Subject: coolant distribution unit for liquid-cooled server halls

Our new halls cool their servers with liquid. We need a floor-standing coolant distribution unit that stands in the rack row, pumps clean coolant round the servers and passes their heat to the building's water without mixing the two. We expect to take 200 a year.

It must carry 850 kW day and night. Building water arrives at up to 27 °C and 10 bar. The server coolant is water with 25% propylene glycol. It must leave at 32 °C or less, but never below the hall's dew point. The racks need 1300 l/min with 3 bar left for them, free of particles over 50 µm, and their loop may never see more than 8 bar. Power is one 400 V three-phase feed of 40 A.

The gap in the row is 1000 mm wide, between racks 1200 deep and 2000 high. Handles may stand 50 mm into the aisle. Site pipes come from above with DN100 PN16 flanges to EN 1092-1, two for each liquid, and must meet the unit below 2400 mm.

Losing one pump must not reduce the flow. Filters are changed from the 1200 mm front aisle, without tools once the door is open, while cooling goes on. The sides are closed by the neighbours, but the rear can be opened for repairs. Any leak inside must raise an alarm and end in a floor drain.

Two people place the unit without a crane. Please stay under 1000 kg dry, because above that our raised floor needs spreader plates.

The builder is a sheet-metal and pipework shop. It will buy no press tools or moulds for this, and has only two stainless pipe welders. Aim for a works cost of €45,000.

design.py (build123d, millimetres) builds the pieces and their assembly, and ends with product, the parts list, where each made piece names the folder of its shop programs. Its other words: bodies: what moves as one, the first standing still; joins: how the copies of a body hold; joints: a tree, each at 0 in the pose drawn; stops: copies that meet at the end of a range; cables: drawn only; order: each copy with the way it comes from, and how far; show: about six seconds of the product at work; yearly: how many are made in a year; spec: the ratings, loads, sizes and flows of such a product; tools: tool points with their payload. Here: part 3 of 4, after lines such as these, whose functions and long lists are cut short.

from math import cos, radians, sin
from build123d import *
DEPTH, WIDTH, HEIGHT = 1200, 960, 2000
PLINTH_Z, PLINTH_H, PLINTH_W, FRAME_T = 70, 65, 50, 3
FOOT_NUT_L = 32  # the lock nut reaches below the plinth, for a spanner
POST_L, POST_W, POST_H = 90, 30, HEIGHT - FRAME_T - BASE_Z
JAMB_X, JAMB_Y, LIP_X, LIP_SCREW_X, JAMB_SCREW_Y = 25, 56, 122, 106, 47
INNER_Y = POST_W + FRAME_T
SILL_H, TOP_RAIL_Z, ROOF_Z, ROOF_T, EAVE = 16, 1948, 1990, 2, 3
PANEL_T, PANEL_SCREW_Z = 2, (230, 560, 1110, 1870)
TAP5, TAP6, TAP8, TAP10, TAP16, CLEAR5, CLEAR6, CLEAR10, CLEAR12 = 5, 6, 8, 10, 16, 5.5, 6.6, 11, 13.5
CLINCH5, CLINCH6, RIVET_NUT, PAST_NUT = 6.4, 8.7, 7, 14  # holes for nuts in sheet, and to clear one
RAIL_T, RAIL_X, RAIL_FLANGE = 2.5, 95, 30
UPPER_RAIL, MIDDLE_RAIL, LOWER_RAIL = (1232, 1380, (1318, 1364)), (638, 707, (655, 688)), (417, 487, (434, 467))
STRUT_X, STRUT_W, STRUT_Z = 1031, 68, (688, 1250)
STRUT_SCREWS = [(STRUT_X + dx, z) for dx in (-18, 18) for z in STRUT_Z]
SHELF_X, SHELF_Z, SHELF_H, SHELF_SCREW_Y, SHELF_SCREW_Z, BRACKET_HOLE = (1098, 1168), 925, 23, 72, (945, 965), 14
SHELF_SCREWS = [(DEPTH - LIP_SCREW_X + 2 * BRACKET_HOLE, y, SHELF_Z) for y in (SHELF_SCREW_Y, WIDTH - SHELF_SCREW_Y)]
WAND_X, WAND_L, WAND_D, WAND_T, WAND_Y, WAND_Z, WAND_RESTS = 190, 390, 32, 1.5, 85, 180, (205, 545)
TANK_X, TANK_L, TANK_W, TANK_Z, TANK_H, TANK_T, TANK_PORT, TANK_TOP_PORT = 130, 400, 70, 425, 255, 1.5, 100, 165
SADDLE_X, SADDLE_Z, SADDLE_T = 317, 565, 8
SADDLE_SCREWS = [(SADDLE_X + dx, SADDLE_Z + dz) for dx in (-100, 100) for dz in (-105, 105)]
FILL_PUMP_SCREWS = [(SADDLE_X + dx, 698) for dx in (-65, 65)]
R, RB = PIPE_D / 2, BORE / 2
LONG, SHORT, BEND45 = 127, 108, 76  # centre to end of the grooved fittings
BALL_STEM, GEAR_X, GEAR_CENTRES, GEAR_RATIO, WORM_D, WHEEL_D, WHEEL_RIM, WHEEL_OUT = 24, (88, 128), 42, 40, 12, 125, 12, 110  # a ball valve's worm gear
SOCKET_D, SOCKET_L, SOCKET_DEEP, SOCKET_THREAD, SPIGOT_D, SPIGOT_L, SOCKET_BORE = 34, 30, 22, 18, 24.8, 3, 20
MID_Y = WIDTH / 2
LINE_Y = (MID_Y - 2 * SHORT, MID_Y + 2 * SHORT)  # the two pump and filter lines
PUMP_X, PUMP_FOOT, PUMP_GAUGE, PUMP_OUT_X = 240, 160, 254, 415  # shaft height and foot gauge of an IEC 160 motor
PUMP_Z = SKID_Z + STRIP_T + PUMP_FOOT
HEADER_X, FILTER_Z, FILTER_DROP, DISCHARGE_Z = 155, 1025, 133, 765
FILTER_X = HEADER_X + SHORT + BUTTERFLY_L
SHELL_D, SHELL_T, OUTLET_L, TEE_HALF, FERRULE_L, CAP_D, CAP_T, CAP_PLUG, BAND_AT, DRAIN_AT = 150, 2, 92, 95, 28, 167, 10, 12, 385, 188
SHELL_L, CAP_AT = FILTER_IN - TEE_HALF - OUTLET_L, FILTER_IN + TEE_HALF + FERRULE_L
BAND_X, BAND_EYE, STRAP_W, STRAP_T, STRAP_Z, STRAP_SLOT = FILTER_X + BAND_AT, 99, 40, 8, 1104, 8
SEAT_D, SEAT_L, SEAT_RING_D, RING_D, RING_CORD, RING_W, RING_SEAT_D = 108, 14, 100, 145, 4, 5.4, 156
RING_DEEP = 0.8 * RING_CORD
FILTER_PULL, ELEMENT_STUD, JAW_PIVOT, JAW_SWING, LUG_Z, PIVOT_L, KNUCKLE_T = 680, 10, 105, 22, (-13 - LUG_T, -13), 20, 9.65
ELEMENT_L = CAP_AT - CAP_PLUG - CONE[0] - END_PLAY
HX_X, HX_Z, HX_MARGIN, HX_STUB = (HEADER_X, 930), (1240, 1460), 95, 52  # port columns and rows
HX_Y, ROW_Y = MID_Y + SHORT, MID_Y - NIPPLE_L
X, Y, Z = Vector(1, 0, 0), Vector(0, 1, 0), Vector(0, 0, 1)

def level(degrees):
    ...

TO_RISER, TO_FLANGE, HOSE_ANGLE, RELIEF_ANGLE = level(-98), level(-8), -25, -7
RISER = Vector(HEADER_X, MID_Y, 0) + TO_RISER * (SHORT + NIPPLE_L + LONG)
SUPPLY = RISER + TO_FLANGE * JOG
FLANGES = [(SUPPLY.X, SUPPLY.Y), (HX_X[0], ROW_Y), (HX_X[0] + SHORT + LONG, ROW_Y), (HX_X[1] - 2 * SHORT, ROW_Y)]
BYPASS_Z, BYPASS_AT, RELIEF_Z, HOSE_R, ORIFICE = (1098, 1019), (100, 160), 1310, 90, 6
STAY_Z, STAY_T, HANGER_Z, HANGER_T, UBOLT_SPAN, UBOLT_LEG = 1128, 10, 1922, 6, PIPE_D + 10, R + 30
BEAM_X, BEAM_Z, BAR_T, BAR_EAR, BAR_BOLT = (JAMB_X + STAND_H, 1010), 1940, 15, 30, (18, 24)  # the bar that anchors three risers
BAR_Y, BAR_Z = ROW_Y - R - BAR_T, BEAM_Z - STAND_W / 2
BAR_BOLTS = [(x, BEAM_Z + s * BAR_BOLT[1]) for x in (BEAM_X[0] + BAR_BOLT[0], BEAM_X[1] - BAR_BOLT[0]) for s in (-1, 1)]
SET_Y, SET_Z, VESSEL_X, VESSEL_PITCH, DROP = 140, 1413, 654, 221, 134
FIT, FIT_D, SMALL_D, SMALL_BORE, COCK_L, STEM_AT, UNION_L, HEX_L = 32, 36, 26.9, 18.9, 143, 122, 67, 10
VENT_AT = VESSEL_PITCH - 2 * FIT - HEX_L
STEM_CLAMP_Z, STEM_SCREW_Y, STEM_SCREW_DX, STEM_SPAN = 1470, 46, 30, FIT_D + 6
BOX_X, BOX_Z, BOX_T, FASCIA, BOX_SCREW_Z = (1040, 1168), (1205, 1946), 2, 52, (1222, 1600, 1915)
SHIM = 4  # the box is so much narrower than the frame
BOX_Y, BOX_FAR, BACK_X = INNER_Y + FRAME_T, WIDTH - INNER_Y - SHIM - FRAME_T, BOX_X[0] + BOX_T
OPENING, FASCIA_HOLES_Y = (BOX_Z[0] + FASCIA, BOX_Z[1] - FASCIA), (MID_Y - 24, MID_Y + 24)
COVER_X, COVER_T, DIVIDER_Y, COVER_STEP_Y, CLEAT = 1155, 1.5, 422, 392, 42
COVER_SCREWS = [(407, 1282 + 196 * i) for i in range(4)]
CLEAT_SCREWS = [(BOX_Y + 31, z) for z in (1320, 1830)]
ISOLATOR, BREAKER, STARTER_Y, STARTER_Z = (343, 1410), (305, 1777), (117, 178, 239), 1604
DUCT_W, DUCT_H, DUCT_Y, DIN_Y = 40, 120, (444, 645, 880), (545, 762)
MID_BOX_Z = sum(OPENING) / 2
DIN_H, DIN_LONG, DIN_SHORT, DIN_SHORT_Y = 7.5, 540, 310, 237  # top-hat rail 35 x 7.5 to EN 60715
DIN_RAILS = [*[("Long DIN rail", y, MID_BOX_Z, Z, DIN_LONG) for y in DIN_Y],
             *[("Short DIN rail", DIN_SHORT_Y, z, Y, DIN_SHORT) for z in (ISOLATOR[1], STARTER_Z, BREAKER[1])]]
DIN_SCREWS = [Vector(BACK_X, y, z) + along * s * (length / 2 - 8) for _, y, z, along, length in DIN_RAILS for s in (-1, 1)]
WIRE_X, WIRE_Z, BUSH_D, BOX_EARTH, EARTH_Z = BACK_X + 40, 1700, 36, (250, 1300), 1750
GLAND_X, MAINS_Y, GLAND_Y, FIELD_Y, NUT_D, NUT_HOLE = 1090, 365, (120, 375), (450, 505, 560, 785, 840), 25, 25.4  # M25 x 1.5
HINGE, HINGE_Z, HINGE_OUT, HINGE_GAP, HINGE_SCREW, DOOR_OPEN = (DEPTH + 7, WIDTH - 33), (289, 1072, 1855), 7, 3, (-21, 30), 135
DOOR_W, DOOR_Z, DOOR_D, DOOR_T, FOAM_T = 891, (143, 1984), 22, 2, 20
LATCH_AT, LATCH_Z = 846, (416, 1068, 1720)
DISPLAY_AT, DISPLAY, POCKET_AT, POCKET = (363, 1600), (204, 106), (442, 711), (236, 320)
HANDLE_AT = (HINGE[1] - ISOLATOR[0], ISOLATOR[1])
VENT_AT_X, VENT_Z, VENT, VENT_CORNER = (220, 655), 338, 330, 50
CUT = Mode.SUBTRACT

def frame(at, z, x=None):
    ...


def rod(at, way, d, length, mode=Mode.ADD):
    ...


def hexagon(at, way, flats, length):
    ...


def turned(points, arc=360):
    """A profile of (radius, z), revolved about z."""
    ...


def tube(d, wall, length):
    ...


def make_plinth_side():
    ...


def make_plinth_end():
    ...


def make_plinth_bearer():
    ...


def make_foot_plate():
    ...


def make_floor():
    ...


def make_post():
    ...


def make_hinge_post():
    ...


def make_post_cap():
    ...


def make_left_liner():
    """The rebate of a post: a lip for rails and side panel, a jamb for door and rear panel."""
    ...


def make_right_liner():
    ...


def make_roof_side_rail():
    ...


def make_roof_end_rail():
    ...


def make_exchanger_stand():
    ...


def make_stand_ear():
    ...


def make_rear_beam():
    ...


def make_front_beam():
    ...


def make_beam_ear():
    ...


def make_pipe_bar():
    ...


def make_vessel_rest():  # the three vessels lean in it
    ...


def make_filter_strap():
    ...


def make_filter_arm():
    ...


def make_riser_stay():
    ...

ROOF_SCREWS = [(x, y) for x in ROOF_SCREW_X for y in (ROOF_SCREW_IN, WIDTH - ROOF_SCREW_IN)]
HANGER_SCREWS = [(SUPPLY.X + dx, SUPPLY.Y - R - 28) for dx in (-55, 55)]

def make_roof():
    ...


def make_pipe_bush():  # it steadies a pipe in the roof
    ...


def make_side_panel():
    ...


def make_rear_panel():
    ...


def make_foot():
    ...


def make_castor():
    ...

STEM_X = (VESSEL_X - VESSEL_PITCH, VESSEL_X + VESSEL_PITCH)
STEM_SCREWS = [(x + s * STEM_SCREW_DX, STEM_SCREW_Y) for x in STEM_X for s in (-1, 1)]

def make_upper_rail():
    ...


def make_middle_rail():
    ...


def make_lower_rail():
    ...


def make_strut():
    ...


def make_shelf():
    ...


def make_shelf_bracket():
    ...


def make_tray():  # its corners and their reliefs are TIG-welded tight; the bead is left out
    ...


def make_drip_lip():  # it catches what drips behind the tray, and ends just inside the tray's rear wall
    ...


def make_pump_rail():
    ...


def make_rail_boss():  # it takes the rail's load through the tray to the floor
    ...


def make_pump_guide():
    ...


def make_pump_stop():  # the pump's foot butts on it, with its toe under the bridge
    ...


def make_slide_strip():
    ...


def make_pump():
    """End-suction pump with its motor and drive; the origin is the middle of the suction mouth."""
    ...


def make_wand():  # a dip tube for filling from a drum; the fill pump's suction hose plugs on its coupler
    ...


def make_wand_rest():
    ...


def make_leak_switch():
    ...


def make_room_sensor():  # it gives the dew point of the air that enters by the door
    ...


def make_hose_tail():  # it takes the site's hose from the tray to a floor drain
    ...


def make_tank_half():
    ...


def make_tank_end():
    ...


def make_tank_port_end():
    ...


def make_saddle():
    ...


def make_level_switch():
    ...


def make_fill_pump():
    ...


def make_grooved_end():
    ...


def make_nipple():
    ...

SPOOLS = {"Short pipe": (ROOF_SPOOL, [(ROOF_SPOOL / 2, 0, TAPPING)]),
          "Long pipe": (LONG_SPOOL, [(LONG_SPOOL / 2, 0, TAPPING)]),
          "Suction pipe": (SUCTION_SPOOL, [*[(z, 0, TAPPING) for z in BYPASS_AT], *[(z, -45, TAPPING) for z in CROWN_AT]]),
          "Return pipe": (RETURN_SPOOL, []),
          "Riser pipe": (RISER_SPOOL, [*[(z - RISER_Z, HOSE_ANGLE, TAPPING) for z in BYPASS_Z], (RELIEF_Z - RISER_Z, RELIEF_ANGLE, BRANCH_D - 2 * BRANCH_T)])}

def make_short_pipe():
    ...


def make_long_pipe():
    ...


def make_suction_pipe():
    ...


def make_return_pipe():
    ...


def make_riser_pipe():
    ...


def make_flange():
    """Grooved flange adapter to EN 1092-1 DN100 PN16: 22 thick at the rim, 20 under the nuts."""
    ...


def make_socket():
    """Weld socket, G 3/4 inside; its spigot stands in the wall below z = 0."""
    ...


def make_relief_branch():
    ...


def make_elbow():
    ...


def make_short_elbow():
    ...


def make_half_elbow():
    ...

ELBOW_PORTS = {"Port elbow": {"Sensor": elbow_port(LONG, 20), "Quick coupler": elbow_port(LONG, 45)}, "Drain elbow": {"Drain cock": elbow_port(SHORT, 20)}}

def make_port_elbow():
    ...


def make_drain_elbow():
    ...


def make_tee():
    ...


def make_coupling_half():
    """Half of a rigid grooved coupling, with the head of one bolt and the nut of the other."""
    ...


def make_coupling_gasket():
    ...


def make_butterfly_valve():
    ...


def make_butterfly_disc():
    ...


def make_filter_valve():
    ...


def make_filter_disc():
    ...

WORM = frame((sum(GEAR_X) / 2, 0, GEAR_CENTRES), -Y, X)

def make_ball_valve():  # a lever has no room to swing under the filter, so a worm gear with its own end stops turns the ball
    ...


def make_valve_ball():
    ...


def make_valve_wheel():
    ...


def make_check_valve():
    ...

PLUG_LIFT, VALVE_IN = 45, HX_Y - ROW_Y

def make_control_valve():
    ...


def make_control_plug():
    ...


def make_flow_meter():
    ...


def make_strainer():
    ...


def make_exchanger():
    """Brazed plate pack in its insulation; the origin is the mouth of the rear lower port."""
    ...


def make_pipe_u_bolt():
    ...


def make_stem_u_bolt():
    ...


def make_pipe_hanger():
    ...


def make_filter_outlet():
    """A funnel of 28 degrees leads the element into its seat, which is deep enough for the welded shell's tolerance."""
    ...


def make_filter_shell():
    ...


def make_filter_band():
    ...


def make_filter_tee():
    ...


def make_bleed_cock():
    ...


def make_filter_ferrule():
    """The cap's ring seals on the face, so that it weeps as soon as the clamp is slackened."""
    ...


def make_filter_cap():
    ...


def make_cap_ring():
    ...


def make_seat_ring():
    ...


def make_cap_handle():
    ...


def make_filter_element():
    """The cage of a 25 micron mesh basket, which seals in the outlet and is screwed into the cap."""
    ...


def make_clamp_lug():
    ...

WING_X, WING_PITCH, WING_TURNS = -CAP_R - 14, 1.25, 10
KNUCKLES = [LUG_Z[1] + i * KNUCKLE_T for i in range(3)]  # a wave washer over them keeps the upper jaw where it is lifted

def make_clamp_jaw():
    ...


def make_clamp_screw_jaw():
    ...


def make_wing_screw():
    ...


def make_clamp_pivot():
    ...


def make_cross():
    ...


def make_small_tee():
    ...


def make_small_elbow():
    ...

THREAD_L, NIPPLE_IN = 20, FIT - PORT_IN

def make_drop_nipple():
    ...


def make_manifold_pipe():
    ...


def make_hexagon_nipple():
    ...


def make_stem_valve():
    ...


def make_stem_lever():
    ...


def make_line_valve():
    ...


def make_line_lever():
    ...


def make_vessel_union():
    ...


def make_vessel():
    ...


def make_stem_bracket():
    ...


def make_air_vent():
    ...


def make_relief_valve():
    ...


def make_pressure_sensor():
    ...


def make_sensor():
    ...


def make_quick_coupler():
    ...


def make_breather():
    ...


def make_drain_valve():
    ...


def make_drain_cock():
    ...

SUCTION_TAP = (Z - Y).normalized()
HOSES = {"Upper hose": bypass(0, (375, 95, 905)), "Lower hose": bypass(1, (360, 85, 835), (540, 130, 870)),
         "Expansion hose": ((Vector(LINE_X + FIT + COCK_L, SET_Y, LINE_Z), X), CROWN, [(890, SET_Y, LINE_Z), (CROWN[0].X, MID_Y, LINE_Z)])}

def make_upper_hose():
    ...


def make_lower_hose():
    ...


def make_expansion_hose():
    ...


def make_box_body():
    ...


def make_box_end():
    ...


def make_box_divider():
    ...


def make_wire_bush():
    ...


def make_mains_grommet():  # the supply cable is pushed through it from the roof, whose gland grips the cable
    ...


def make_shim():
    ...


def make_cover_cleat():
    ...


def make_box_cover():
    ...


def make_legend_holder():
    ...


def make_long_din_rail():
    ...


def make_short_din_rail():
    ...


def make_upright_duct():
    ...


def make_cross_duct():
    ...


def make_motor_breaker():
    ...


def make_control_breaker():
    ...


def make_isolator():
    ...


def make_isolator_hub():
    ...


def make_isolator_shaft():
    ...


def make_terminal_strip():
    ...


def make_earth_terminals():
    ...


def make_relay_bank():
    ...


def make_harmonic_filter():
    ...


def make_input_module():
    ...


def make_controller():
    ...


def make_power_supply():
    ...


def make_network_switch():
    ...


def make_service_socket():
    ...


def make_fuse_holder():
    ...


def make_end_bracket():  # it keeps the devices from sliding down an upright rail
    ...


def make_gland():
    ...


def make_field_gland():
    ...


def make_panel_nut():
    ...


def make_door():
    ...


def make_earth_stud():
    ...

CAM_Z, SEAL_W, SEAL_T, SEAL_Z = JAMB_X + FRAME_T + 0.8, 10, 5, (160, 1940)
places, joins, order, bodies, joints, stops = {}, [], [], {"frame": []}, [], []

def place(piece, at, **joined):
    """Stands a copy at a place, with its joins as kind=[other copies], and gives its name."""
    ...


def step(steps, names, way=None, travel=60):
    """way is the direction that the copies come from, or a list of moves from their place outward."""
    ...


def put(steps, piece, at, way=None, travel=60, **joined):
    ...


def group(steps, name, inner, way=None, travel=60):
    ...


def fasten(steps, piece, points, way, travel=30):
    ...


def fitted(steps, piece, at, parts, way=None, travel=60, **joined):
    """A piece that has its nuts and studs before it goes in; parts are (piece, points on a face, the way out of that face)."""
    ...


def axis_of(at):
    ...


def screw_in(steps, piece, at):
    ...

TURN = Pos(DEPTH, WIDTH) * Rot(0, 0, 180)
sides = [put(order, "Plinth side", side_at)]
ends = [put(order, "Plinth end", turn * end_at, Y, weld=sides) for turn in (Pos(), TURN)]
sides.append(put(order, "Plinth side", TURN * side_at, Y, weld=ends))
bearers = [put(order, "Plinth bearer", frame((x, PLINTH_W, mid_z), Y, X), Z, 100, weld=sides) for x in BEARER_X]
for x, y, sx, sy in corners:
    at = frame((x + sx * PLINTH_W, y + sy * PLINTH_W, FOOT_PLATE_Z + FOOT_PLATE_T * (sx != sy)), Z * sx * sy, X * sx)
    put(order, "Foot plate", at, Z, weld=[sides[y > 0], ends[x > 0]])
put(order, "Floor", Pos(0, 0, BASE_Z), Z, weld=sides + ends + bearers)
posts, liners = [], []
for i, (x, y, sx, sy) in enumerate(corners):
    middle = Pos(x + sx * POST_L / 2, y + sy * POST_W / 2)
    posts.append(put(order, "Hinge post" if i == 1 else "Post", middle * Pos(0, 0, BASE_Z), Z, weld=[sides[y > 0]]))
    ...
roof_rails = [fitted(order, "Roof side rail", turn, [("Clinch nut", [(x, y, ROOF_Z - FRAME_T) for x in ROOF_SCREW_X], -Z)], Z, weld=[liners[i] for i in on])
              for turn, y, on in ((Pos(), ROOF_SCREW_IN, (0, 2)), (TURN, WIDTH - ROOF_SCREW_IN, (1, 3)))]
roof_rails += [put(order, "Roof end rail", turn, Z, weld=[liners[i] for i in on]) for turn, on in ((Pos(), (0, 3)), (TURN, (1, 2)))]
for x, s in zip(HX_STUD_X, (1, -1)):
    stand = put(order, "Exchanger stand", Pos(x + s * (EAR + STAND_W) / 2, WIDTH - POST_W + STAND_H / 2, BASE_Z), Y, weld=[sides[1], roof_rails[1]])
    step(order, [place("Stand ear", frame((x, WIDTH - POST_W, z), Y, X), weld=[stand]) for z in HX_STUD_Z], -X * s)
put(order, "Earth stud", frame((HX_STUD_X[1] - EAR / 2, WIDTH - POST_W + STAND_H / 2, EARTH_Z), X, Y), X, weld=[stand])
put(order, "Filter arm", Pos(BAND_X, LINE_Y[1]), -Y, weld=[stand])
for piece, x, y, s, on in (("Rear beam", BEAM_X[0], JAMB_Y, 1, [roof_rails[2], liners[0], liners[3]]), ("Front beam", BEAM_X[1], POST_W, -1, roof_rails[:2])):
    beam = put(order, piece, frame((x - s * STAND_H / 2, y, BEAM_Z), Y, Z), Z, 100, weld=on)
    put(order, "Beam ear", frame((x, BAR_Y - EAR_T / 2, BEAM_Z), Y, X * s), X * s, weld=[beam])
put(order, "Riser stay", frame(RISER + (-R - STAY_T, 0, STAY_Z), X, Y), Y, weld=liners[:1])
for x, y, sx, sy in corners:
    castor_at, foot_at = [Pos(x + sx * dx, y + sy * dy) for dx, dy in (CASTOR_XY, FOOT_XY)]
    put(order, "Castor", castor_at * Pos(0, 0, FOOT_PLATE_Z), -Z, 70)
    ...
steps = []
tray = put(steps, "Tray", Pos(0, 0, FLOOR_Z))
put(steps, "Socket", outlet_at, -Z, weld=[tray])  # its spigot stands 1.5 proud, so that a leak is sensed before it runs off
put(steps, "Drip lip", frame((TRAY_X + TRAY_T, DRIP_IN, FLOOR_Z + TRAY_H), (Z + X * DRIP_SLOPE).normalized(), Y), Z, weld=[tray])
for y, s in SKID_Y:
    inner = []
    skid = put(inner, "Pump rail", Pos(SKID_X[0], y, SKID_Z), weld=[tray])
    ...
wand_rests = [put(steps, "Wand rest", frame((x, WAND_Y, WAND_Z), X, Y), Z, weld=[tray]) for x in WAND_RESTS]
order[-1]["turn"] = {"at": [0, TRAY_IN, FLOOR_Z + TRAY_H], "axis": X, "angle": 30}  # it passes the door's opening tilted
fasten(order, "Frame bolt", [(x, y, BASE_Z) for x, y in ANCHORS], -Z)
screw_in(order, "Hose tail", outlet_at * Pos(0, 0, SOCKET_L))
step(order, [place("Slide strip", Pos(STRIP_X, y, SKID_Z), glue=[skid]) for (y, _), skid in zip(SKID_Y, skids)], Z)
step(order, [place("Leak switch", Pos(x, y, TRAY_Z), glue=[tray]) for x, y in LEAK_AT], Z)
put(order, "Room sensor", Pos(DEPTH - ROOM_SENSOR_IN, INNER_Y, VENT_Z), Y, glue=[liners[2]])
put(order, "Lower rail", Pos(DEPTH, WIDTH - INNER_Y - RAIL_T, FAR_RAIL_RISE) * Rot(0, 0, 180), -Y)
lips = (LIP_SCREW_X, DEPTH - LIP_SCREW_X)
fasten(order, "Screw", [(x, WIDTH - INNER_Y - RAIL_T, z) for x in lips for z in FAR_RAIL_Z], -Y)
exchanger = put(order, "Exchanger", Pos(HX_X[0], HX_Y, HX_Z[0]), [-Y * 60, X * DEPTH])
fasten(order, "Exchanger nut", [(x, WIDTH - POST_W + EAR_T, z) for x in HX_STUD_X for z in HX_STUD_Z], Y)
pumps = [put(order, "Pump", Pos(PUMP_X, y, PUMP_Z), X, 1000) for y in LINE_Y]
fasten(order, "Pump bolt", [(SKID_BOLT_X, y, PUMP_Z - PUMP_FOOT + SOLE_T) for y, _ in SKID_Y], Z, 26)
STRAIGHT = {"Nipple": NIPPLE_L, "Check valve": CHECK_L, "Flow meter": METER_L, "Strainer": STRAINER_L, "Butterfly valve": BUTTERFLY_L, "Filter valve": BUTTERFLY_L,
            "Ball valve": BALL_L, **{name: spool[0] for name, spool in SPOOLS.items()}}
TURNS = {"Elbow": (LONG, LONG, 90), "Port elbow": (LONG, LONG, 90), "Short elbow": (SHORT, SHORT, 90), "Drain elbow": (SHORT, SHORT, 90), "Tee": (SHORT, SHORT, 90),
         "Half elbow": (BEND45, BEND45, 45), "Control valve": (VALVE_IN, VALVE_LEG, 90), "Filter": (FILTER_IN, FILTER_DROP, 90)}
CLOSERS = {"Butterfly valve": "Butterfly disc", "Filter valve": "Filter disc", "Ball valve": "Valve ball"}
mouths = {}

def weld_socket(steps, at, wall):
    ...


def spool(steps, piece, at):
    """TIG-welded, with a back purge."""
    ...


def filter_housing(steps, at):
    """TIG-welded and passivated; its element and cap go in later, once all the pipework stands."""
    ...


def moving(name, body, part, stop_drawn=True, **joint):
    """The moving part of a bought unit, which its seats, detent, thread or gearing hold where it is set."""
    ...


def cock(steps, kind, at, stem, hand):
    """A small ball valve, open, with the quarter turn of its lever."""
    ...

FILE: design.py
def lay(steps, piece, at, way):
    """Puts one fitting, valve or spool, and gives the copies at its two ends."""
    if piece in SPOOLS or piece == "Filter":
        inner = []
        both = filter_housing(inner, at) if piece == "Filter" else spool(inner, piece, at)
        group(steps, "spool " + both[0], inner, way)
        return both
    names = [place(piece, at)]
    if piece in CLOSERS:
        stem = at * Pos(0, 0, STRAIGHT[piece] / 2) * Rot(180 * (piece == "Ball valve"), 0, 0)
        names.append(place(CLOSERS[piece], stem))
        moving(names[0].lower().replace("-", " "), *names, piece == "Butterfly valve", type="hinge", at=stem.position, axis=Plane(stem).x_dir, range=[0, 90])
    if piece == "Ball valve":  # the wheel turns the ball through the worm inside the unit; the two joints are moved together
        worm, way = stem * WORM, [way * 15, -Z * 200]  # it comes in from below, past the filter's drain
        names.append(place("Valve wheel", worm))
        moving(names[2].lower().replace("-", " "), *names[::2], stop_drawn=False, type="hinge", at=worm.position, axis=-axis_of(worm), range=[0, 90 * GEAR_RATIO])
    if piece == "Control valve":
        names.append(place("Control plug", at))
        moving("control valve", *names, type="slide", at=at.position + axis_of(at) * VALVE_IN, axis=-axis_of(at), range=[0, PLUG_LIFT])
    step(steps, names, way)
    for part, port in ELBOW_PORTS.get(piece, {}).items():
        screw_in(steps, part, at * frame(*port, Y))
    return names[0], names[0]


def gasket(steps, at, ahead):
    return put(steps, "Coupling gasket", frame(at, ahead), ahead, 30)


def couple(steps, at, ahead, lugs, *held, travel=58, onward=()):
    for s in (1, -1):
        half = frame(at, ahead, (lugs - ahead * lugs.dot(ahead)) * s)
        put(steps, "Coupling half", half, [Plane(half).y_dir * travel, *onward], clamp=held)


def run(at, ahead, items):
    """Items are (piece, the way it turns or its stem points, the way of the lugs of the coupling before it)."""
    steps, at, both = [], Vector(at), []
    start = (at, ahead, items[0][2])
    for piece, side, lugs in items:
        side = (side - ahead * side.dot(ahead)).normalized()
        seal = both and gasket(steps, at, ahead)
        new = lay(steps, piece, frame(at, ahead, side), ahead if both else None)
        if both:
            couple(steps, at, ahead, lugs, both[-1], new[0], seal)
        both += new
        first, second, angle = TURNS.get(piece) or (STRAIGHT[piece], 0, 0)
        turned_way = ahead * cos(radians(angle)) + side * sin(radians(angle))
        at, ahead = at + ahead * first + turned_way * second, turned_way
    return steps, (*start, both[0]), (at, ahead, both[-1])


def lift_in(name, steps, way, travel, links, /, **halves):
    """Links are (place, direction of the pipe that stands there, lugs, the two pipe ends)."""
    seals = [gasket(order, *link[:2]) for link in links]
    group(order, name, steps, way, travel)
    for link, seal in zip(links, seals):
        couple(order, *link, seal, **halves)


def clamp_pipe(steps, piece, nut, at, span, seat, pipe, way=None):
    put(steps, piece, at, way or axis_of(at), 160, clamp=[pipe])
    fasten(steps, nut, [(at * Pos(s * span / 2, 0, -seat)).position for s in (-1, 1)], -axis_of(at), 20)


legs, lines, tops = [], [], []
for y, s, pump in zip(LINE_Y, (1, -1), pumps):
    steps, start, end = run((PUMP_X, y, PUMP_Z), -X, [("Drain elbow", Z, Y), ("Butterfly valve", -X, Y), ("Short elbow", Y * s, X)])
    lift_in(f"suction leg {pump}", steps, -X, 300, [(*start, pump)], onward=[Y * (MID_Y - y), -X * 300])
    legs.append(end)
for y, s, pump in zip(LINE_Y, (-1, 1), pumps):
    steps, start, end = run((HEADER_X, MID_Y + s * SHORT, FILTER_Z), Y * s, [
        ("Short elbow", X, X), ("Filter valve", -Y * s, Y), ("Filter", -Z, Y), ("Port elbow", -X, Y), ("Ball valve", Z, Z), ("Check valve", Z, Z), ("Short elbow", -Z, Z)])
    lift_in(f"filter line {pump}", steps, X, 1150, [(end[0], Z, X, end[2], pump)], travel=100, onward=[Z * 20, X * 900])
    lines.append(start)
steps, start, end = run(*legs[0][:2], [("Tee", X, X), ("Half elbow", Z, Z), ("Half elbow", X, Y), ("Suction pipe", SUCTION_TAP, Y),
                                       ("Elbow", Z, Y), ("Return pipe", -X, X), ("Short elbow", Y, X)])
lift_in("suction", steps, [Z * 75, X * DEPTH], 0, [(*start, legs[0][2]), (*legs[1][:2], X, start[3], legs[1][2]), (end[0], -Y, Z, end[2], exchanger)])
screw_in(order, "Air vent", mouths["Suction pipe"][len(BYPASS_AT)])
steps, start, end = run(lines[0][0], Y, [("Tee", -Z, X), ("Short elbow", TO_RISER, X), ("Nipple", Z, X), ("Elbow", Z, X)])
lift_in("supply header", steps, -X, 300, [(lines[0][0], Y, X, start[3], lines[0][3]), (lines[1][0], -Y, X, start[3], lines[1][3])])
steps, start, top = run(*end[:2], [("Riser pipe", X, Y), ("Half elbow", TO_FLANGE, level(-60)), ("Half elbow", Z, Y), ("Short pipe", level(45), level(-45))])
screw_in(steps, "Relief valve", mouths["Relief branch"][0])
lift_in("riser", steps, [X * 25, Z * 1200], 0, [(*start, end[2])])
clamp_pipe(order, "Pipe U bolt", "Pipe nut", frame(RISER + Z * STAY_Z, X, Y), UBOLT_SPAN, R + STAY_T, "Riser pipe-1")
put(order, "Pipe hanger", Pos(SUPPLY), Z, 100)
clamp_pipe(order, "Pipe U bolt", "Pipe nut", frame(SUPPLY + Z * HANGER_Z, Y, X), UBOLT_SPAN, R + HANGER_T, "Short pipe-1")
tops.append(top)
for name, x, z, items in (
        ("secondary return", HX_X[0], HX_Z[0], [("Nipple", Z, Z), ("Short elbow", X, X), ("Elbow", Z, Y), ("Flow meter", -Y, X), ("Long pipe", Y, X)]),
        ("primary return", HX_X[0], HX_Z[1], [("Control valve", Z, Z), ("Long pipe", Y, X)]),
        ("primary supply", HX_X[1], HX_Z[1], [("Nipple", Z, Z), ("Short elbow", -X, Z), ("Drain elbow", Z, Y), ("Strainer", level(135), X), ("Short pipe", Y, X)])):
    steps, start, top = run((x, HX_Y, z), -Y, items)
    lift_in(name, steps, Z, 900, [(*start, exchanger)])
    tops.append(top)
steps = []
bar = put(steps, "Pipe bar", Pos(0, BAR_Y))
rest = put(steps, "Vessel rest", Pos(VESSEL_X, SET_Y, BAR_Z), -Z, weld=[bar])
put(steps, "Filter strap", Pos(BAND_X, LINE_Y[0]), -Z, weld=[rest])
group(order, "pipe bar", steps, Z, 1000)
fasten(order, "Frame bolt", [(x, BAR_Y + BAR_T, z) for x, z in BAR_BOLTS], Y)
fasten(order, "Frame bolt", [(BAND_X - STRAP_T, y, FILTER_Z + BAND_EYE) for y in LINE_Y], -X)

for (x, y), pipe in zip(FLANGES[1:], ("Long pipe-2", "Long pipe-1", "Short pipe-2")):
    clamp_pipe(order, "Pipe U bolt", "Pipe nut", frame((x, y, BEAM_Z), Y, X), UBOLT_SPAN, R + BAR_T, pipe, [Y * 190, Z * 100])

# ---- Control box (TIG), fitted out on the bench
steps = []
box = fitted(steps, "Box body", Pos(), [("Small nut", [at - X * BOX_T for at in DIN_SCREWS], -X), ("Earth stud", [(BACK_X, *BOX_EARTH)], X)])
box_ends = [fitted(steps, "Box end", Pos(0, y), [("Clinch nut", [(lips[1], face, z) for z in (*BOX_SCREW_Z, PANEL_SCREW_Z[-1], *more)], -way)], way, weld=[box])
            for y, face, way, more in ((INNER_Y, BOX_Y, -Y, UPPER_RAIL[2]), (BOX_FAR, BOX_FAR, Y, ()))]
divider = fitted(steps, "Box divider", Pos(), [("Small nut", [(BOX_X[1] - COVER_T - BOX_T, y, z) for y, z in COVER_SCREWS], -X)], X, 140, weld=[box])
fitted(steps, "Cover cleat", Pos(), [("Small nut", [(COVER_X - COVER_T - BOX_T, y, z) for y, z in CLEAT_SCREWS], -X)], X, weld=box_ends[:1])
put(steps, "Wire bush", frame((WIRE_X, DIVIDER_Y - BOX_T, WIRE_Z), -Y), -Y, 20, press=[divider])

rails = [put(steps, piece, frame((BACK_X, y, z), X, along), X, 140) for piece, y, z, along, _ in DIN_RAILS]
fasten(steps, "Small screw", [at + X for at in DIN_SCREWS], X, 130)
put(steps, "Mains grommet", Pos(GLAND_X, MAINS_Y, BOX_Z[1]), Z, 20, press=[box])
for y in GLAND_Y + FIELD_Y:
    fasten(steps, "Gland" if y in GLAND_Y else "Field gland", [(GLAND_X, y, BOX_Z[0])], -Z)
    put(steps, "Panel nut", Pos(GLAND_X, y, BOX_Z[0] + BOX_T), [Z * 60, X * 120])
step(steps, [place("Upright duct", frame((BACK_X, y, MID_BOX_Z), X, Z), glue=[box]) for y in DUCT_Y], X, 140)
step(steps, [place("Cross duct", frame((BACK_X, (DUCT_Y[0] + DUCT_Y[2]) / 2, z), X, Y), glue=[box]) for z in (OPENING[0] + DUCT_W / 2, OPENING[1] - DUCT_W / 2)], X, 140)
# The open bay, on rails 0 and 1, has only 24 V; all that carries 400 V is behind the cover.
DEVICES = [("Terminal strip", 0, 1705), ("Earth terminals", 0, 1585), ("Relay bank", 0, 1510), ("Input module", 0, 1395),
           ("Fuse holder", 1, 1805), ("Controller", 1, 1622), ("Network switch", 1, 1415), ("Service socket", 1, 1350),
           *[("End bracket", i, z) for i, z in ((0, 1352.5), (0, 1457), (1, 1375), (1, 1457))],
           ("Isolator", 2, ISOLATOR[0]), ("Harmonic filter", 2, 200), *[("Motor breaker", 3, y) for y in STARTER_Y[:2]], ("Supply breaker", 3, STARTER_Y[2]),
           ("Power supply", 4, 200), ("Control breaker", 4, BREAKER[0])]
for piece, i, along_rail in DEVICES:
    _, y, z, along, _ = DIN_RAILS[i]
    at = (BACK_X + DIN_H, y, along_rail) if i < 2 else (BACK_X + DIN_H, along_rail, z)
    unit = [place(piece, frame(at, X, along), clamp=[rails[i]])]
    if piece == "Isolator":
        unit.append(place("Isolator hub", frame(at, X, along)))
        moving("isolator", *unit, stop_drawn=False, type="hinge", at=at, axis=X, range=[0, 90])
    step(steps, unit, X, 140)
group(order, "control box", steps, [Y * SHIM / 2, Z * 850])
fasten(order, "Screw", [(lips[1], POST_W, z) for z in BOX_SCREW_Z], -Y)
step(order, [place("Shim", frame((lips[1], BOX_FAR + FRAME_T, z), Y, X)) for z in (*BOX_SCREW_Z, PANEL_SCREW_Z[-1])], -X, 40)
fasten(order, "Long screw", [(lips[1], WIDTH - POST_W, z) for z in BOX_SCREW_Z], Y)
cover = fitted(order, "Box cover", Pos(), [("Earth stud", [(COVER_X - COVER_T, *BOX_EARTH)], -X)], [X * 16, Y * 25, X * 60])
fasten(order, "Small screw", [(BOX_X[1], y, z) for y, z in COVER_SCREWS] + [(COVER_X, y, z) for y, z in CLEAT_SCREWS], X)
put(order, "Legend holder", frame((COVER_X, BREAKER[0] - 43, BREAKER[1]), X, Y), X, glue=[cover])
bodies["isolator"].append(put(order, "Isolator shaft", places["Isolator"][0], X, 100, clamp=bodies["isolator"][:]))

# ---- Side frame, with the make-up tank and the expansion set
steps, tank_steps, set_steps = [], [], []
put(steps, "Middle rail", Pos(0, POST_W))
fitted(steps, "Strut", Pos(STRUT_X, POST_W), [("Clinch nut", [(x, INNER_Y, z) for x, z in STRUT_SCREWS], Y)], Y)
fitted(steps, "Upper rail", Pos(0, POST_W), [("Clinch nut", [(x, y, UPPER_RAIL[1] - RAIL_T) for x, y in STEM_SCREWS], -Z)], -Y)
tank_at = Pos(TANK_X + TANK_L / 2, POST_W + SADDLE_T + TANK_W / 2, TANK_Z + TANK_H / 2)
halves = [put(tank_steps, "Tank half", tank_at)]
halves.append(put(tank_steps, "Tank half", tank_at * Rot(0, 0, 180), Y, weld=halves))
for piece, s in (("Tank end", -1), ("Tank port end", 1)):
    at = tank_at * frame((s * (TANK_L / 2 - TANK_T), 0, 0), X * s, -Z)
    end = put(tank_steps, piece, at, X * s, weld=halves)
tank_ports = [weld_socket(tank_steps, at * Pos(s * TANK_PORT, 0, TANK_T), end) for s in (1, -1)]
for s in (-1, 1):
    at = tank_at * Pos(s * TANK_TOP_PORT, 0, TANK_H / 2)
    put(tank_steps, "Socket", at, Z, weld=halves)
    tank_ports.append(at * Pos(0, 0, SOCKET_L))
put(tank_steps, "Saddle", frame((SADDLE_X, POST_W + SADDLE_T, SADDLE_Z), -Y, X), -Y, weld=halves[:1])
for piece, at in zip(("Quick coupler", "Breather", "Level switch", "Quick coupler"), tank_ports):  # the last is the filler
    screw_in(tank_steps, piece, at)
group(steps, "tank", tank_steps, Y, 100)
put(steps, "Lower rail", Pos(0, POST_W), -Y)
put(steps, "Fill pump", Pos(SADDLE_X, POST_W, FILL_PUMP_SCREWS[0][1]), Y, 100)
fasten(steps, "Screw", [(x, POST_W - RAIL_T, z) for x, z in STRUT_SCREWS + FILL_PUMP_SCREWS], -Y)
fasten(steps, "Short screw", [(x, POST_W - RAIL_T, z) for x, z in SADDLE_SCREWS], -Y)

cross = Vector(VESSEL_X, SET_Y, SET_Z)
put(set_steps, "Cross", Pos(cross))
manifold_ports = []
for way, tap in ((-X, Z), (X, Y)):
    at = cross + way * VENT_AT
    put(set_steps, "Manifold pipe", frame(cross + way * NIPPLE_IN, way), way)
    put(set_steps, "Small tee", frame(at, tap, way), way)
    screw_in(set_steps, "Hexagon nipple", frame(at + way * FIT, way))
    manifold_ports.append(frame(at + tap * FIT, tap))
    put(set_steps, "Small elbow", frame(cross + way * VESSEL_PITCH, Z, -way), way)
at = cross
for way, fitting, outlet in ((-Z, "Small elbow", -X), (-X, "Small elbow", -Z), (-Z, "Small tee", X)):
    put(set_steps, "Drop nipple", frame(at + way * NIPPLE_IN, way), way)
    at = at + way * DROP
    put(set_steps, fitting, frame(at, -way, outlet), way)
for way in (-X, X):
    cock(set_steps, "Line", frame(at + way * FIT, way, -Y), COCK_L / 2, way.X)
screw_in(set_steps, "Quick coupler", frame(at - X * (FIT + COCK_L), -X))
for piece, port in zip(("Air vent", "Pressure sensor"), manifold_ports):
    screw_in(set_steps, piece, port)
stem_tops = [cross + (i * VESSEL_PITCH, 0, FIT + COCK_L) for i in (-1, 0, 1)]
stems = [cock(set_steps, "Stem", frame(top - Z * COCK_L, Z, level(50)), STEM_AT, 1) for top in stem_tops]
fasten(set_steps, "Vessel union", stem_tops, Z)
for x, stem in zip(STEM_X, stems[::2]):
    put(set_steps, "Stem bracket", Pos(x, 0), -Y)
    clamp_pipe(set_steps, "Stem U bolt", "Stem nut", frame((x, SET_Y, STEM_CLAMP_Z), Y, X), STEM_SPAN, FIT_D / 2 + FRAME_T, stem)
group(steps, "expansion set", set_steps, Y, 150)
fasten(steps, "Screw", [(x, y, UPPER_RAIL[1] + FRAME_T) for x, y in STEM_SCREWS], Z)
group(order, "side frame", steps, -Y, 300)
fasten(order, "Screw", [(x, POST_W - RAIL_T, z) for x in lips for rail in (UPPER_RAIL, MIDDLE_RAIL, LOWER_RAIL) for z in rail[2]], -Y)
fasten(order, "Vessel", [top + Z * UNION_L for top in stem_tops], Z, 360)
for at in mouths["Short pipe"] + mouths["Long pipe"]:
    screw_in(order, "Sensor", at)
for name, (start, _, _) in HOSES.items():
    order.append({"put": [place(name, Pos(start[0]))], "in_place": "threaded"})  # led through by hand, then its swivel ends are screwed in
steps, at = [], frame((WAND_X, WAND_Y, WAND_Z), X)
wand = put(steps, "Wand", at, rests=wand_rests)
screw_in(steps, "Quick coupler", weld_socket(steps, at * Rot(180, 0, 0), wand))
group(order, "wand", steps, [Z * 35, X * 40, -Y * 150])

# ---- Filter cartridges, shelf, roof, flanges and panels
for i, y in enumerate(LINE_Y, 1):
    at, steps, name = frame((FILTER_X + CAP_AT, y, FILTER_Z), X, Y), [], f"filter {i}"
    seat = at * Pos(0, 0, -CAP_PLUG - ELEMENT_L)
    cap = put(steps, "Filter cap", at)
    handle = put(steps, "Cap handle", at * Pos(0, 0, CAP_T) * Rot(0, 0, 90), X, weld=[cap])
    ring = put(steps, "Cap ring", at * Pos(0, 0, -RING_DEEP / 2), -X, press=[cap])
    element = put(steps, "Filter element", seat, -X)
    bodies[name] = [cap, handle, ring, element, put(steps, "Seat ring", seat * Pos(0, 0, SEAT_L / 2), -X, press=[element])]
    group(order, name, steps, X, FILTER_PULL)
    jaws = {f"clamp {i} lower": put(order, "Clamp jaw", at, [-Z * 50, X * 150]), f"clamp {i} upper": place("Clamp screw jaw", at)}
    wing, undone = place("Wing screw", at), {f"wing screw {i}": 360 * WING_TURNS}
    step(order, [jaws[f"clamp {i} upper"], wing], [Z * 50, X * 150])  # the screw is run in afterwards
    washer = put(order, "Wave washer", at * Pos(JAW_PIVOT, 0, KNUCKLES[2]), X, 30)
    screw_in(order, "Clamp pivot", at * Pos(JAW_PIVOT, 0, LUG_Z[1]))
    for (joint, jaw), axis, hold in zip(jaws.items(), (X, -X), (wing, washer)):  # the jaws swing apart when the wing screw is undone
        bodies[joint] = [jaw]
        joints.append({"name": joint, "type": "hinge", "on": "frame", "moves": joint, "at": at.position + Y * JAW_PIVOT, "axis": axis, "range": [0, JAW_SWING],
                       "holds_by": [hold, jaw], "after": undone})
        stops += [{"joint": joint, "at": 0, "between": [jaw, f"Filter ferrule-{i}"]}, {"joint": joint, "at": JAW_SWING, "between": [jaw, f"Clamp lug-{i}"]}]
    # The screw rides on the upper jaw, which keeps it captive; its thread is in the lower one
    moving(f"wing screw {i}", jaws[f"clamp {i} upper"], wing, type="screw", on=f"clamp {i} upper", at=at.position + Y * WING_X, axis=Z, pitch=WING_PITCH,
           range=[0, 360 * WING_TURNS])
    joints.append({"name": name, "type": "slide", "on": "frame", "moves": name, "at": at.position, "axis": X, "range": [0, FILTER_PULL], "comes_out": True,
                   "after": {**undone, **dict.fromkeys(jaws, JAW_SWING)}})
    stops.append({"joint": name, "at": 0, "between": [cap, f"Filter ferrule-{i}"]})
for y, way, turn, screw in ((INNER_Y, Y, 0, SHELF_SCREWS[0]), (WIDTH - INNER_Y, -Y, 180, SHELF_SCREWS[1])):
    fitted(order, "Shelf bracket", Pos(lips[1] + BRACKET_HOLE, y) * Rot(0, 0, turn), [("Clinch nut", [Vector(screw) - Z * (RAIL_T + FRAME_T)], -Z)], way, 30)
    step(order, [place("Screw", frame(Vector(lips[1], y, z) + way * FRAME_T, way)) for z in SHELF_SCREW_Z], [way * 45, X * 150])
put(order, "Shelf", Pos(), X, 150)
fasten(order, "Screw", SHELF_SCREWS, Z)
steps = []
fitted(steps, "Roof", Pos(0, 0, ROOF_Z), [("Earth stud", [(900, 820, ROOF_Z)], -Z)])
fasten(steps, "Gland", [(GLAND_X, MAINS_Y, ROOF_Z + ROOF_T)], Z)

fasten(steps, "Panel nut", [(GLAND_X, MAINS_Y, ROOF_Z)], -Z)
group(order, "roof", steps, Z, 120)
fasten(order, "Screw", [(x, y, ROOF_Z + ROOF_T) for x, y in ROOF_SCREWS + HANGER_SCREWS], Z)

for (at, _, pipe), lugs in zip(tops, (X, Y, X, Y)):
    put(order, "Pipe bush", Pos(at.X, at.Y, ROOF_Z), Z, 100, press=["Roof-1"])
    steps = []
    end = put(steps, "Flange", Pos(at))
    lift_in("flange on " + pipe, steps, Z, 60, [(at, Z, lugs, pipe, end)])
fitted(order, "Side panel", TURN, [("Earth stud", [(700, WIDTH - PANEL_T, EARTH_Z)], -Y)], Y)
*screws, over_shim = [(x, WIDTH - POST_W + PANEL_T, z) for x in lips for z in PANEL_SCREW_Z]
fasten(order, "Screw", screws, Y)
fasten(order, "Long screw", [over_shim], Y)
fitted(order, "Rear panel", Pos(), [("Earth stud", [(PANEL_T, 820, EARTH_Z)], X)], -X)
fasten(order, "Screw", [(JAMB_X - PANEL_T, y, z) for y in (JAMB_SCREW_Y, WIDTH - JAMB_SCREW_Y) for z in PANEL_SCREW_Z], -X)

# ---- Door
DOOR = Pos(*HINGE) * Rot(0, 0, DOOR_OPEN) * frame((-HINGE_OUT, 0, 0), -X, -Y)
inward, steps = axis_of(DOOR), []
before = {name: len(copies) for name, copies in places.items()}
door = put(steps, "Door", DOOR)
for z in HINGE_Z:
    step(steps, [place("Hinge", Pos(*HINGE, z)), place("Hinge leaf", Pos(*HINGE, z), weld=[door])], -Plane(DOOR).x_dir)
put(steps, "Earth stud", DOOR * Pos(HINGE_GAP + 10.5, HINGE_Z[2], DOOR_T), inward, weld=[door])
step(steps, [place("Vent mesh", DOOR * Pos(x, VENT_Z, DOOR_T), glue=[door]) for x in VENT_AT_X], inward)
put(steps, "Door foam", DOOR * Pos(0, 0, DOOR_T), inward, glue=[door])
put(steps, "Pocket", DOOR * Pos(*POCKET_AT, DOOR_T), inward, glue=[door])
put(steps, "Display", DOOR * Pos(*DISPLAY_AT), -inward, clamp=[door])
both = [place(piece, DOOR * Pos(*HANDLE_AT)) for piece in ("Isolator handle", "Isolator knob")]
step(steps, both, -inward)
# With the door shut the knob turns the isolator by its square shaft; the two joints are moved together
moving("isolator knob", *both, stop_drawn=False, type="hinge", on="door", at=(DOOR * Pos(*HANDLE_AT)).position, axis=-inward, range=[0, 90])
put(steps, "Handle nut", DOOR * Pos(*HANDLE_AT, DOOR_T), inward)
for i, z in enumerate(LATCH_Z, 1):
    at, name = DOOR * Pos(LATCH_AT, z), f"latch {i}"
    both = [place("Latch", at), place("Latch cam", at)]
    step(steps, both, inward)
    put(steps, "Panel nut", at * Rot(180, 0, 0), -inward)
    moving(name, *both, type="hinge", on="door", at=at.position, axis=inward, range=[0, 90])
bodies["door"] = [f"{name}-{i + 1}" for name, copies in places.items() for i in range(before.get(name, 0), len(copies)) if name not in ("Hinge", "Latch cam", "Isolator knob")]
hinge_screws = [Vector(HINGE[0] + HINGE_SCREW[0], HINGE[1] + HINGE_GAP, z + s * HINGE_SCREW[1]) for z in HINGE_Z for s in (-1, 1)]
step(order, [place("Rivet nut", frame(at, -Y), crimp=[posts[1]]) for at in hinge_screws], -Y, 15)
put(order, "Door seal", Pos(DEPTH - JAMB_X, JAMB_SCREW_Y - SEAL_W, SEAL_Z[0]), X, glue=[liners[2]])
group(order, "door", steps, X - Y, 100)
fasten(order, "Hinge screw", [at - Y * (HINGE_GAP - 0.5) for at in hinge_screws], -Y, 150)
LATCHES = [f"latch {i}" for i in (1, 2, 3)]
joints.insert(0, {"name": "door", "type": "hinge", "on": "frame", "moves": "door", "at": [*HINGE, HINGE_Z[1]], "axis": Z, "range": [-DOOR_OPEN, 0],
                  "after": dict.fromkeys(LATCHES, 90), "holds_by": "hand"})
stops += [{"joint": "door", "at": 0, "between": ["Hinge leaf-2", posts[1]]}, {"joint": "door", "at": -DOOR_OPEN, "between": [door, roof_rails[3]]}]


# ======== Standard fasteners
def button_screw(d, length, head, height):
    with BuildPart() as p:
        add(turned([(0, -length), (d / 2, -length), (d / 2, 0), (head / 2, 0), (head / 2, 0.5), (0.4 * head, 0.55 * height), (0.22 * head, height), (0, height)]))
        with BuildSketch(Plane.XY.offset(height)):
            RegularPolygon((d - 2) / 2, 6, major_radius=False)
        extrude(amount=-0.6 * height, mode=CUT)
    return p.part


def nut(d, flats, height):
    with BuildPart() as p:
        hexagon((0, 0, 0), Z, flats, height)
        rod((0, 0, 0), Z, d, height, CUT)
    return p.part


def clinch_nut(d, shank, body, height):
    return turned([(d / 2, -0.9), (shank / 2, -0.9), (shank / 2, 0), (body / 2, 0), (body / 2, height), (d / 2, height)])


def make_rivet_nut():
    """As set, with its bulge behind the wall."""
    r = RIVET_NUT / 2
    return turned([(TAP5 / 2, 0), (r, 0), (r, -FRAME_T), (r + 1, -FRAME_T), (r + 1, -FRAME_T - 1), (r, -FRAME_T - 1), (r, -9.5), (TAP5 / 2, -9.5)])


def lock_nut(d, flats, height, overall):
    with BuildPart() as p:
        rod((0, 0, 0), Z, 0.9 * flats, overall)
        rod((0, 0, 0), Z, d, overall, CUT)
        add(nut(d, flats, height))
    return p.part


def make_bolt():
    with BuildPart() as p:
        hexagon((0, 0, 0), Z, 16, 6.4)
        rod((0, 0, 0), -Z, TAP10, 25)
    return p.part


def copies(piece, shape):
    return [at * shape for at in places[piece]]


if __name__ == "__main__":
    assembly = Compound(children=[
        *copies("Plinth side", make_plinth_side()),  # Plinth side
        *copies("Plinth end", make_plinth_end()),  # Plinth end
        *copies("Plinth bearer", make_plinth_bearer()),  # Plinth bearer
        *copies("Foot plate", make_foot_plate()),  # Foot plate
        *copies("Floor", make_floor()),  # Floor
        *copies("Clinch nut", clinch_nut(6, CLINCH6, 11, 4)),  # Clinch nut
        *copies("Post", make_post()),  # Post
        *copies("Left liner", make_left_liner()),  # Left liner
        *copies("Post cap", make_post_cap()),  # Post cap
        *copies("Hinge post", make_hinge_post()),  # Hinge post
        *copies("Right liner", make_right_liner()),  # Right liner
        *copies("Roof side rail", make_roof_side_rail()),  # Roof side rail
        *copies("Roof end rail", make_roof_end_rail()),  # Roof end rail
        *copies("Exchanger stand", make_exchanger_stand()),  # Exchanger stand
        *copies("Stand ear", make_stand_ear()),  # Stand ear
        *copies("Earth stud", make_earth_stud()),  # Earth stud
        *copies("Filter arm", make_filter_arm()),  # Filter arm
        *copies("Rear beam", make_rear_beam()),  # Rear beam
        *copies("Front beam", make_front_beam()),  # Front beam
        *copies("Beam ear", make_beam_ear()),  # Beam ear
        *copies("Riser stay", make_riser_stay()),  # Riser stay
        *copies("Castor", make_castor()),  # Castor
        *copies("Foot", make_foot()),  # Foot
        *copies("Foot nut", nut(16, 24, FOOT_NUT_L)),  # Foot nut
        *copies("Tray", make_tray()),  # Tray
        *copies("Drip lip", make_drip_lip()),  # Drip lip
        *copies("Pump rail", make_pump_rail()),  # Pump rail
        *copies("Weld nut", nut(10, 17, 8)),  # Weld nut
        *copies("Rail boss", make_rail_boss()),  # Rail boss
        *copies("Pump guide", make_pump_guide()),  # Pump guide

        *copies("Pump stop", make_pump_stop()),  # Pump stop
        *copies("Wand rest", make_wand_rest()),  # Wand rest
        *copies("Frame bolt", make_bolt()),  # Frame bolt
        *copies("Hose tail", make_hose_tail()),  # Hose tail
        *copies("Screw", button_screw(6, 12, 10.5, 3.3)),  # Screw
        *copies("Slide strip", make_slide_strip()),  # Slide strip
        *copies("Leak switch", make_leak_switch()),  # Leak switch
        *copies("Room sensor", make_room_sensor()),  # Room sensor

        *copies("Lower rail", make_lower_rail()),  # Lower rail
        *copies("Exchanger", make_exchanger()),  # Exchanger
        *copies("Exchanger nut", lock_nut(12, 18, 10.8, 14.4)),  # Exchanger nut
        *copies("Pump", make_pump()),  # Pump
        *copies("Pump bolt", make_bolt()),  # Pump bolt
        *copies("Drain elbow", make_drain_elbow()),  # Drain elbow
        *copies("Drain cock", make_drain_cock()),  # Drain cock
        *copies("Short elbow", make_short_elbow()),  # Short elbow
        *copies("Coupling gasket", make_coupling_gasket()),  # Coupling gasket
        *copies("Butterfly valve", make_butterfly_valve()),  # Butterfly valve
        *copies("Butterfly disc", make_butterfly_disc()),  # Butterfly disc
        *copies("Coupling half", make_coupling_half()),  # Coupling half
        *copies("Filter valve", make_filter_valve()),  # Filter valve
        *copies("Filter disc", make_filter_disc()),  # Filter disc
        *copies("Filter shell", make_filter_shell()),  # Filter shell
        *copies("Filter band", make_filter_band()),  # Filter band
        *copies("Filter outlet", make_filter_outlet()),  # Filter outlet
        *copies("Filter tee", make_filter_tee()),  # Filter tee
        *copies("Filter ferrule", make_filter_ferrule()),  # Filter ferrule
        *copies("Clamp lug", make_clamp_lug()),  # Clamp lug
        *copies("Socket", make_socket()),  # Socket
        *copies("Drain valve", make_drain_valve()),  # Drain valve
        *copies("Bleed cock", make_bleed_cock()),  # Bleed cock
        *copies("Port elbow", make_port_elbow()),  # Port elbow
        *copies("Sensor", make_sensor()),  # Sensor
        *copies("Quick coupler", make_quick_coupler()),  # Quick coupler
        *copies("Ball valve", make_ball_valve()),  # Ball valve
        *copies("Valve ball", make_valve_ball()),  # Valve ball
        *copies("Valve wheel", make_valve_wheel()),  # Valve wheel
        *copies("Check valve", make_check_valve()),  # Check valve
        *copies("Tee", make_tee()),  # Tee
        *copies("Half elbow", make_half_elbow()),  # Half elbow
        *copies("Suction pipe", make_suction_pipe()),  # Suction pipe
        *copies("Grooved end", make_grooved_end()),  # Grooved end
        *copies("Elbow", make_elbow()),  # Elbow
        *copies("Return pipe", make_return_pipe()),  # Return pipe
        *copies("Nipple", make_nipple()),  # Nipple
        *copies("Riser pipe", make_riser_pipe()),  # Riser pipe
        *copies("Relief branch", make_relief_branch()),  # Relief branch
        *copies("Short pipe", make_short_pipe()),  # Short pipe
        *copies("Relief valve", make_relief_valve()),  # Relief valve
        *copies("Flow meter", make_flow_meter()),  # Flow meter
        *copies("Long pipe", make_long_pipe()),  # Long pipe
        *copies("Control valve", make_control_valve()),  # Control valve
        *copies("Control plug", make_control_plug()),  # Control plug
        *copies("Strainer", make_strainer()),  # Strainer
        *copies("Pipe U bolt", make_pipe_u_bolt()),  # Pipe U bolt
        *copies("Pipe nut", lock_nut(10, 16, 8.4, 11.4)),  # Pipe nut
        *copies("Pipe hanger", make_pipe_hanger()),  # Pipe hanger
        *copies("Pipe bar", make_pipe_bar()),  # Pipe bar
        *copies("Vessel rest", make_vessel_rest()),  # Vessel rest
        *copies("Filter strap", make_filter_strap()),  # Filter strap
        *copies("Box body", make_box_body()),  # Box body
        *copies("Small nut", clinch_nut(5, CLINCH5, 8.7, 2)),  # Small nut
        *copies("Box end", make_box_end()),  # Box end
        *copies("Box divider", make_box_divider()),  # Box divider
        *copies("Cover cleat", make_cover_cleat()),  # Cover cleat
        *copies("Wire bush", make_wire_bush()),  # Wire bush
        *copies("Long DIN rail", make_long_din_rail()),  # Long DIN rail
        *copies("Short DIN rail", make_short_din_rail()),  # Short DIN rail
        *copies("Small screw", button_screw(5, 8, 9.5, 2.75)),  # Small screw
        *copies("Gland", make_gland()),  # Gland
        *copies("Field gland", make_field_gland()),  # Field gland
        *copies("Mains grommet", make_mains_grommet()),  # Mains grommet
        *copies("Panel nut", make_panel_nut()),  # Panel nut
        *copies("Upright duct", make_upright_duct()),  # Upright duct
        *copies("Cross duct", make_cross_duct()),  # Cross duct
        *copies("Terminal strip", make_terminal_strip()),  # Terminal strip
        *copies("Earth terminals", make_earth_terminals()),  # Earth terminals
        *copies("Relay bank", make_relay_bank()),  # Relay bank
        *copies("Input module", make_input_module()),  # Input module
        *copies("Network switch", make_network_switch()),  # Network switch
        *copies("Harmonic filter", make_harmonic_filter()),  # Harmonic filter
        *copies("Fuse holder", make_fuse_holder()),  # Fuse holder
        *copies("Controller", make_controller()),  # Controller
        *copies("Power supply", make_power_supply()),  # Power supply
        *copies("Service socket", make_service_socket()),  # Service socket
        *copies("End bracket", make_end_bracket()),  # End bracket
        *copies("Isolator", make_isolator()),  # Isolator
        *copies("Isolator hub", make_isolator_hub()),  # Isolator hub
        *copies("Motor breaker", make_motor_breaker()),  # Motor breaker
        *copies("Supply breaker", make_motor_breaker()),  # Supply breaker
        *copies("Control breaker", make_control_breaker()),  # Control breaker
        *copies("Shim", make_shim()),  # Shim
        *copies("Long screw", button_screw(6, 16, 10.5, 3.3)),  # Long screw
        *copies("Box cover", make_box_cover()),  # Box cover
        *copies("Legend holder", make_legend_holder()),  # Legend holder
        *copies("Isolator shaft", make_isolator_shaft()),  # Isolator shaft
        *copies("Middle rail", make_middle_rail()),  # Middle rail
        *copies("Strut", make_strut()),  # Strut
        *copies("Upper rail", make_upper_rail()),  # Upper rail
        *copies("Tank half", make_tank_half()),  # Tank half
        *copies("Tank end", make_tank_end()),  # Tank end
        *copies("Tank port end", make_tank_port_end()),  # Tank port end
        *copies("Saddle", make_saddle()),  # Saddle
        *copies("Breather", make_breather()),  # Breather
        *copies("Level switch", make_level_switch()),  # Level switch
        *copies("Fill pump", make_fill_pump()),  # Fill pump
        *copies("Short screw", button_screw(6, 10, 10.5, 3.3)),  # Short screw
        *copies("Cross", make_cross()),  # Cross
        *copies("Manifold pipe", make_manifold_pipe()),  # Manifold pipe
        *copies("Hexagon nipple", make_hexagon_nipple()),  # Hexagon nipple
        *copies("Small elbow", make_small_elbow()),  # Small elbow
        *copies("Drop nipple", make_drop_nipple()),  # Drop nipple
        *copies("Small tee", make_small_tee()),  # Small tee
        *copies("Line valve", make_line_valve()),  # Line valve
        *copies("Line lever", make_line_lever()),  # Line lever
        *copies("Air vent", make_air_vent()),  # Air vent
        *copies("Pressure sensor", make_pressure_sensor()),  # Pressure sensor
        *copies("Stem valve", make_stem_valve()),  # Stem valve
        *copies("Stem lever", make_stem_lever()),  # Stem lever
        *copies("Vessel union", make_vessel_union()),  # Vessel union
        *copies("Stem bracket", make_stem_bracket()),  # Stem bracket
        *copies("Stem U bolt", make_stem_u_bolt()),  # Stem U bolt
        *copies("Stem nut", lock_nut(6, 10, 5.2, 7)),  # Stem nut
        *copies("Vessel", make_vessel()),  # Vessel
        *copies("Upper hose", make_upper_hose()),  # Upper hose
        *copies("Lower hose", make_lower_hose()),  # Lower hose
        *copies("Expansion hose", make_expansion_hose()),  # Expansion hose
        *copies("Wand", make_wand()),  # Wand
        *copies("Filter cap", make_filter_cap()),  # Filter cap
        *copies("Cap handle", make_cap_handle()),  # Cap handle
        *copies("Cap ring", make_cap_ring()),  # Cap ring
        *copies("Filter element", make_filter_element()),  # Filter element
        *copies("Seat ring", make_seat_ring()),  # Seat ring
        *copies("Clamp jaw", make_clamp_jaw()),  # Clamp jaw
        *copies("Clamp screw jaw", make_clamp_screw_jaw()),  # Clamp screw jaw
        *copies("Wing screw", make_wing_screw()),  # Wing screw
        *copies("Wave washer", tube(16, 3.8, 0.5)),  # Wave washer
        *copies("Clamp pivot", make_clamp_pivot()),  # Clamp pivot
        *copies("Shelf bracket", make_shelf_bracket()),  # Shelf bracket
        *copies("Shelf", make_shelf()),  # Shelf
        *copies("Roof", make_roof()),  # Roof
        *copies("Pipe bush", make_pipe_bush()),  # Pipe bush
        *copies("Flange", make_flange()),  # Flange
        *copies("Side panel", make_side_panel()),  # Side panel
        *copies("Rear panel", make_rear_panel()),  # Rear panel
        *copies("Door", make_door()),  # Door
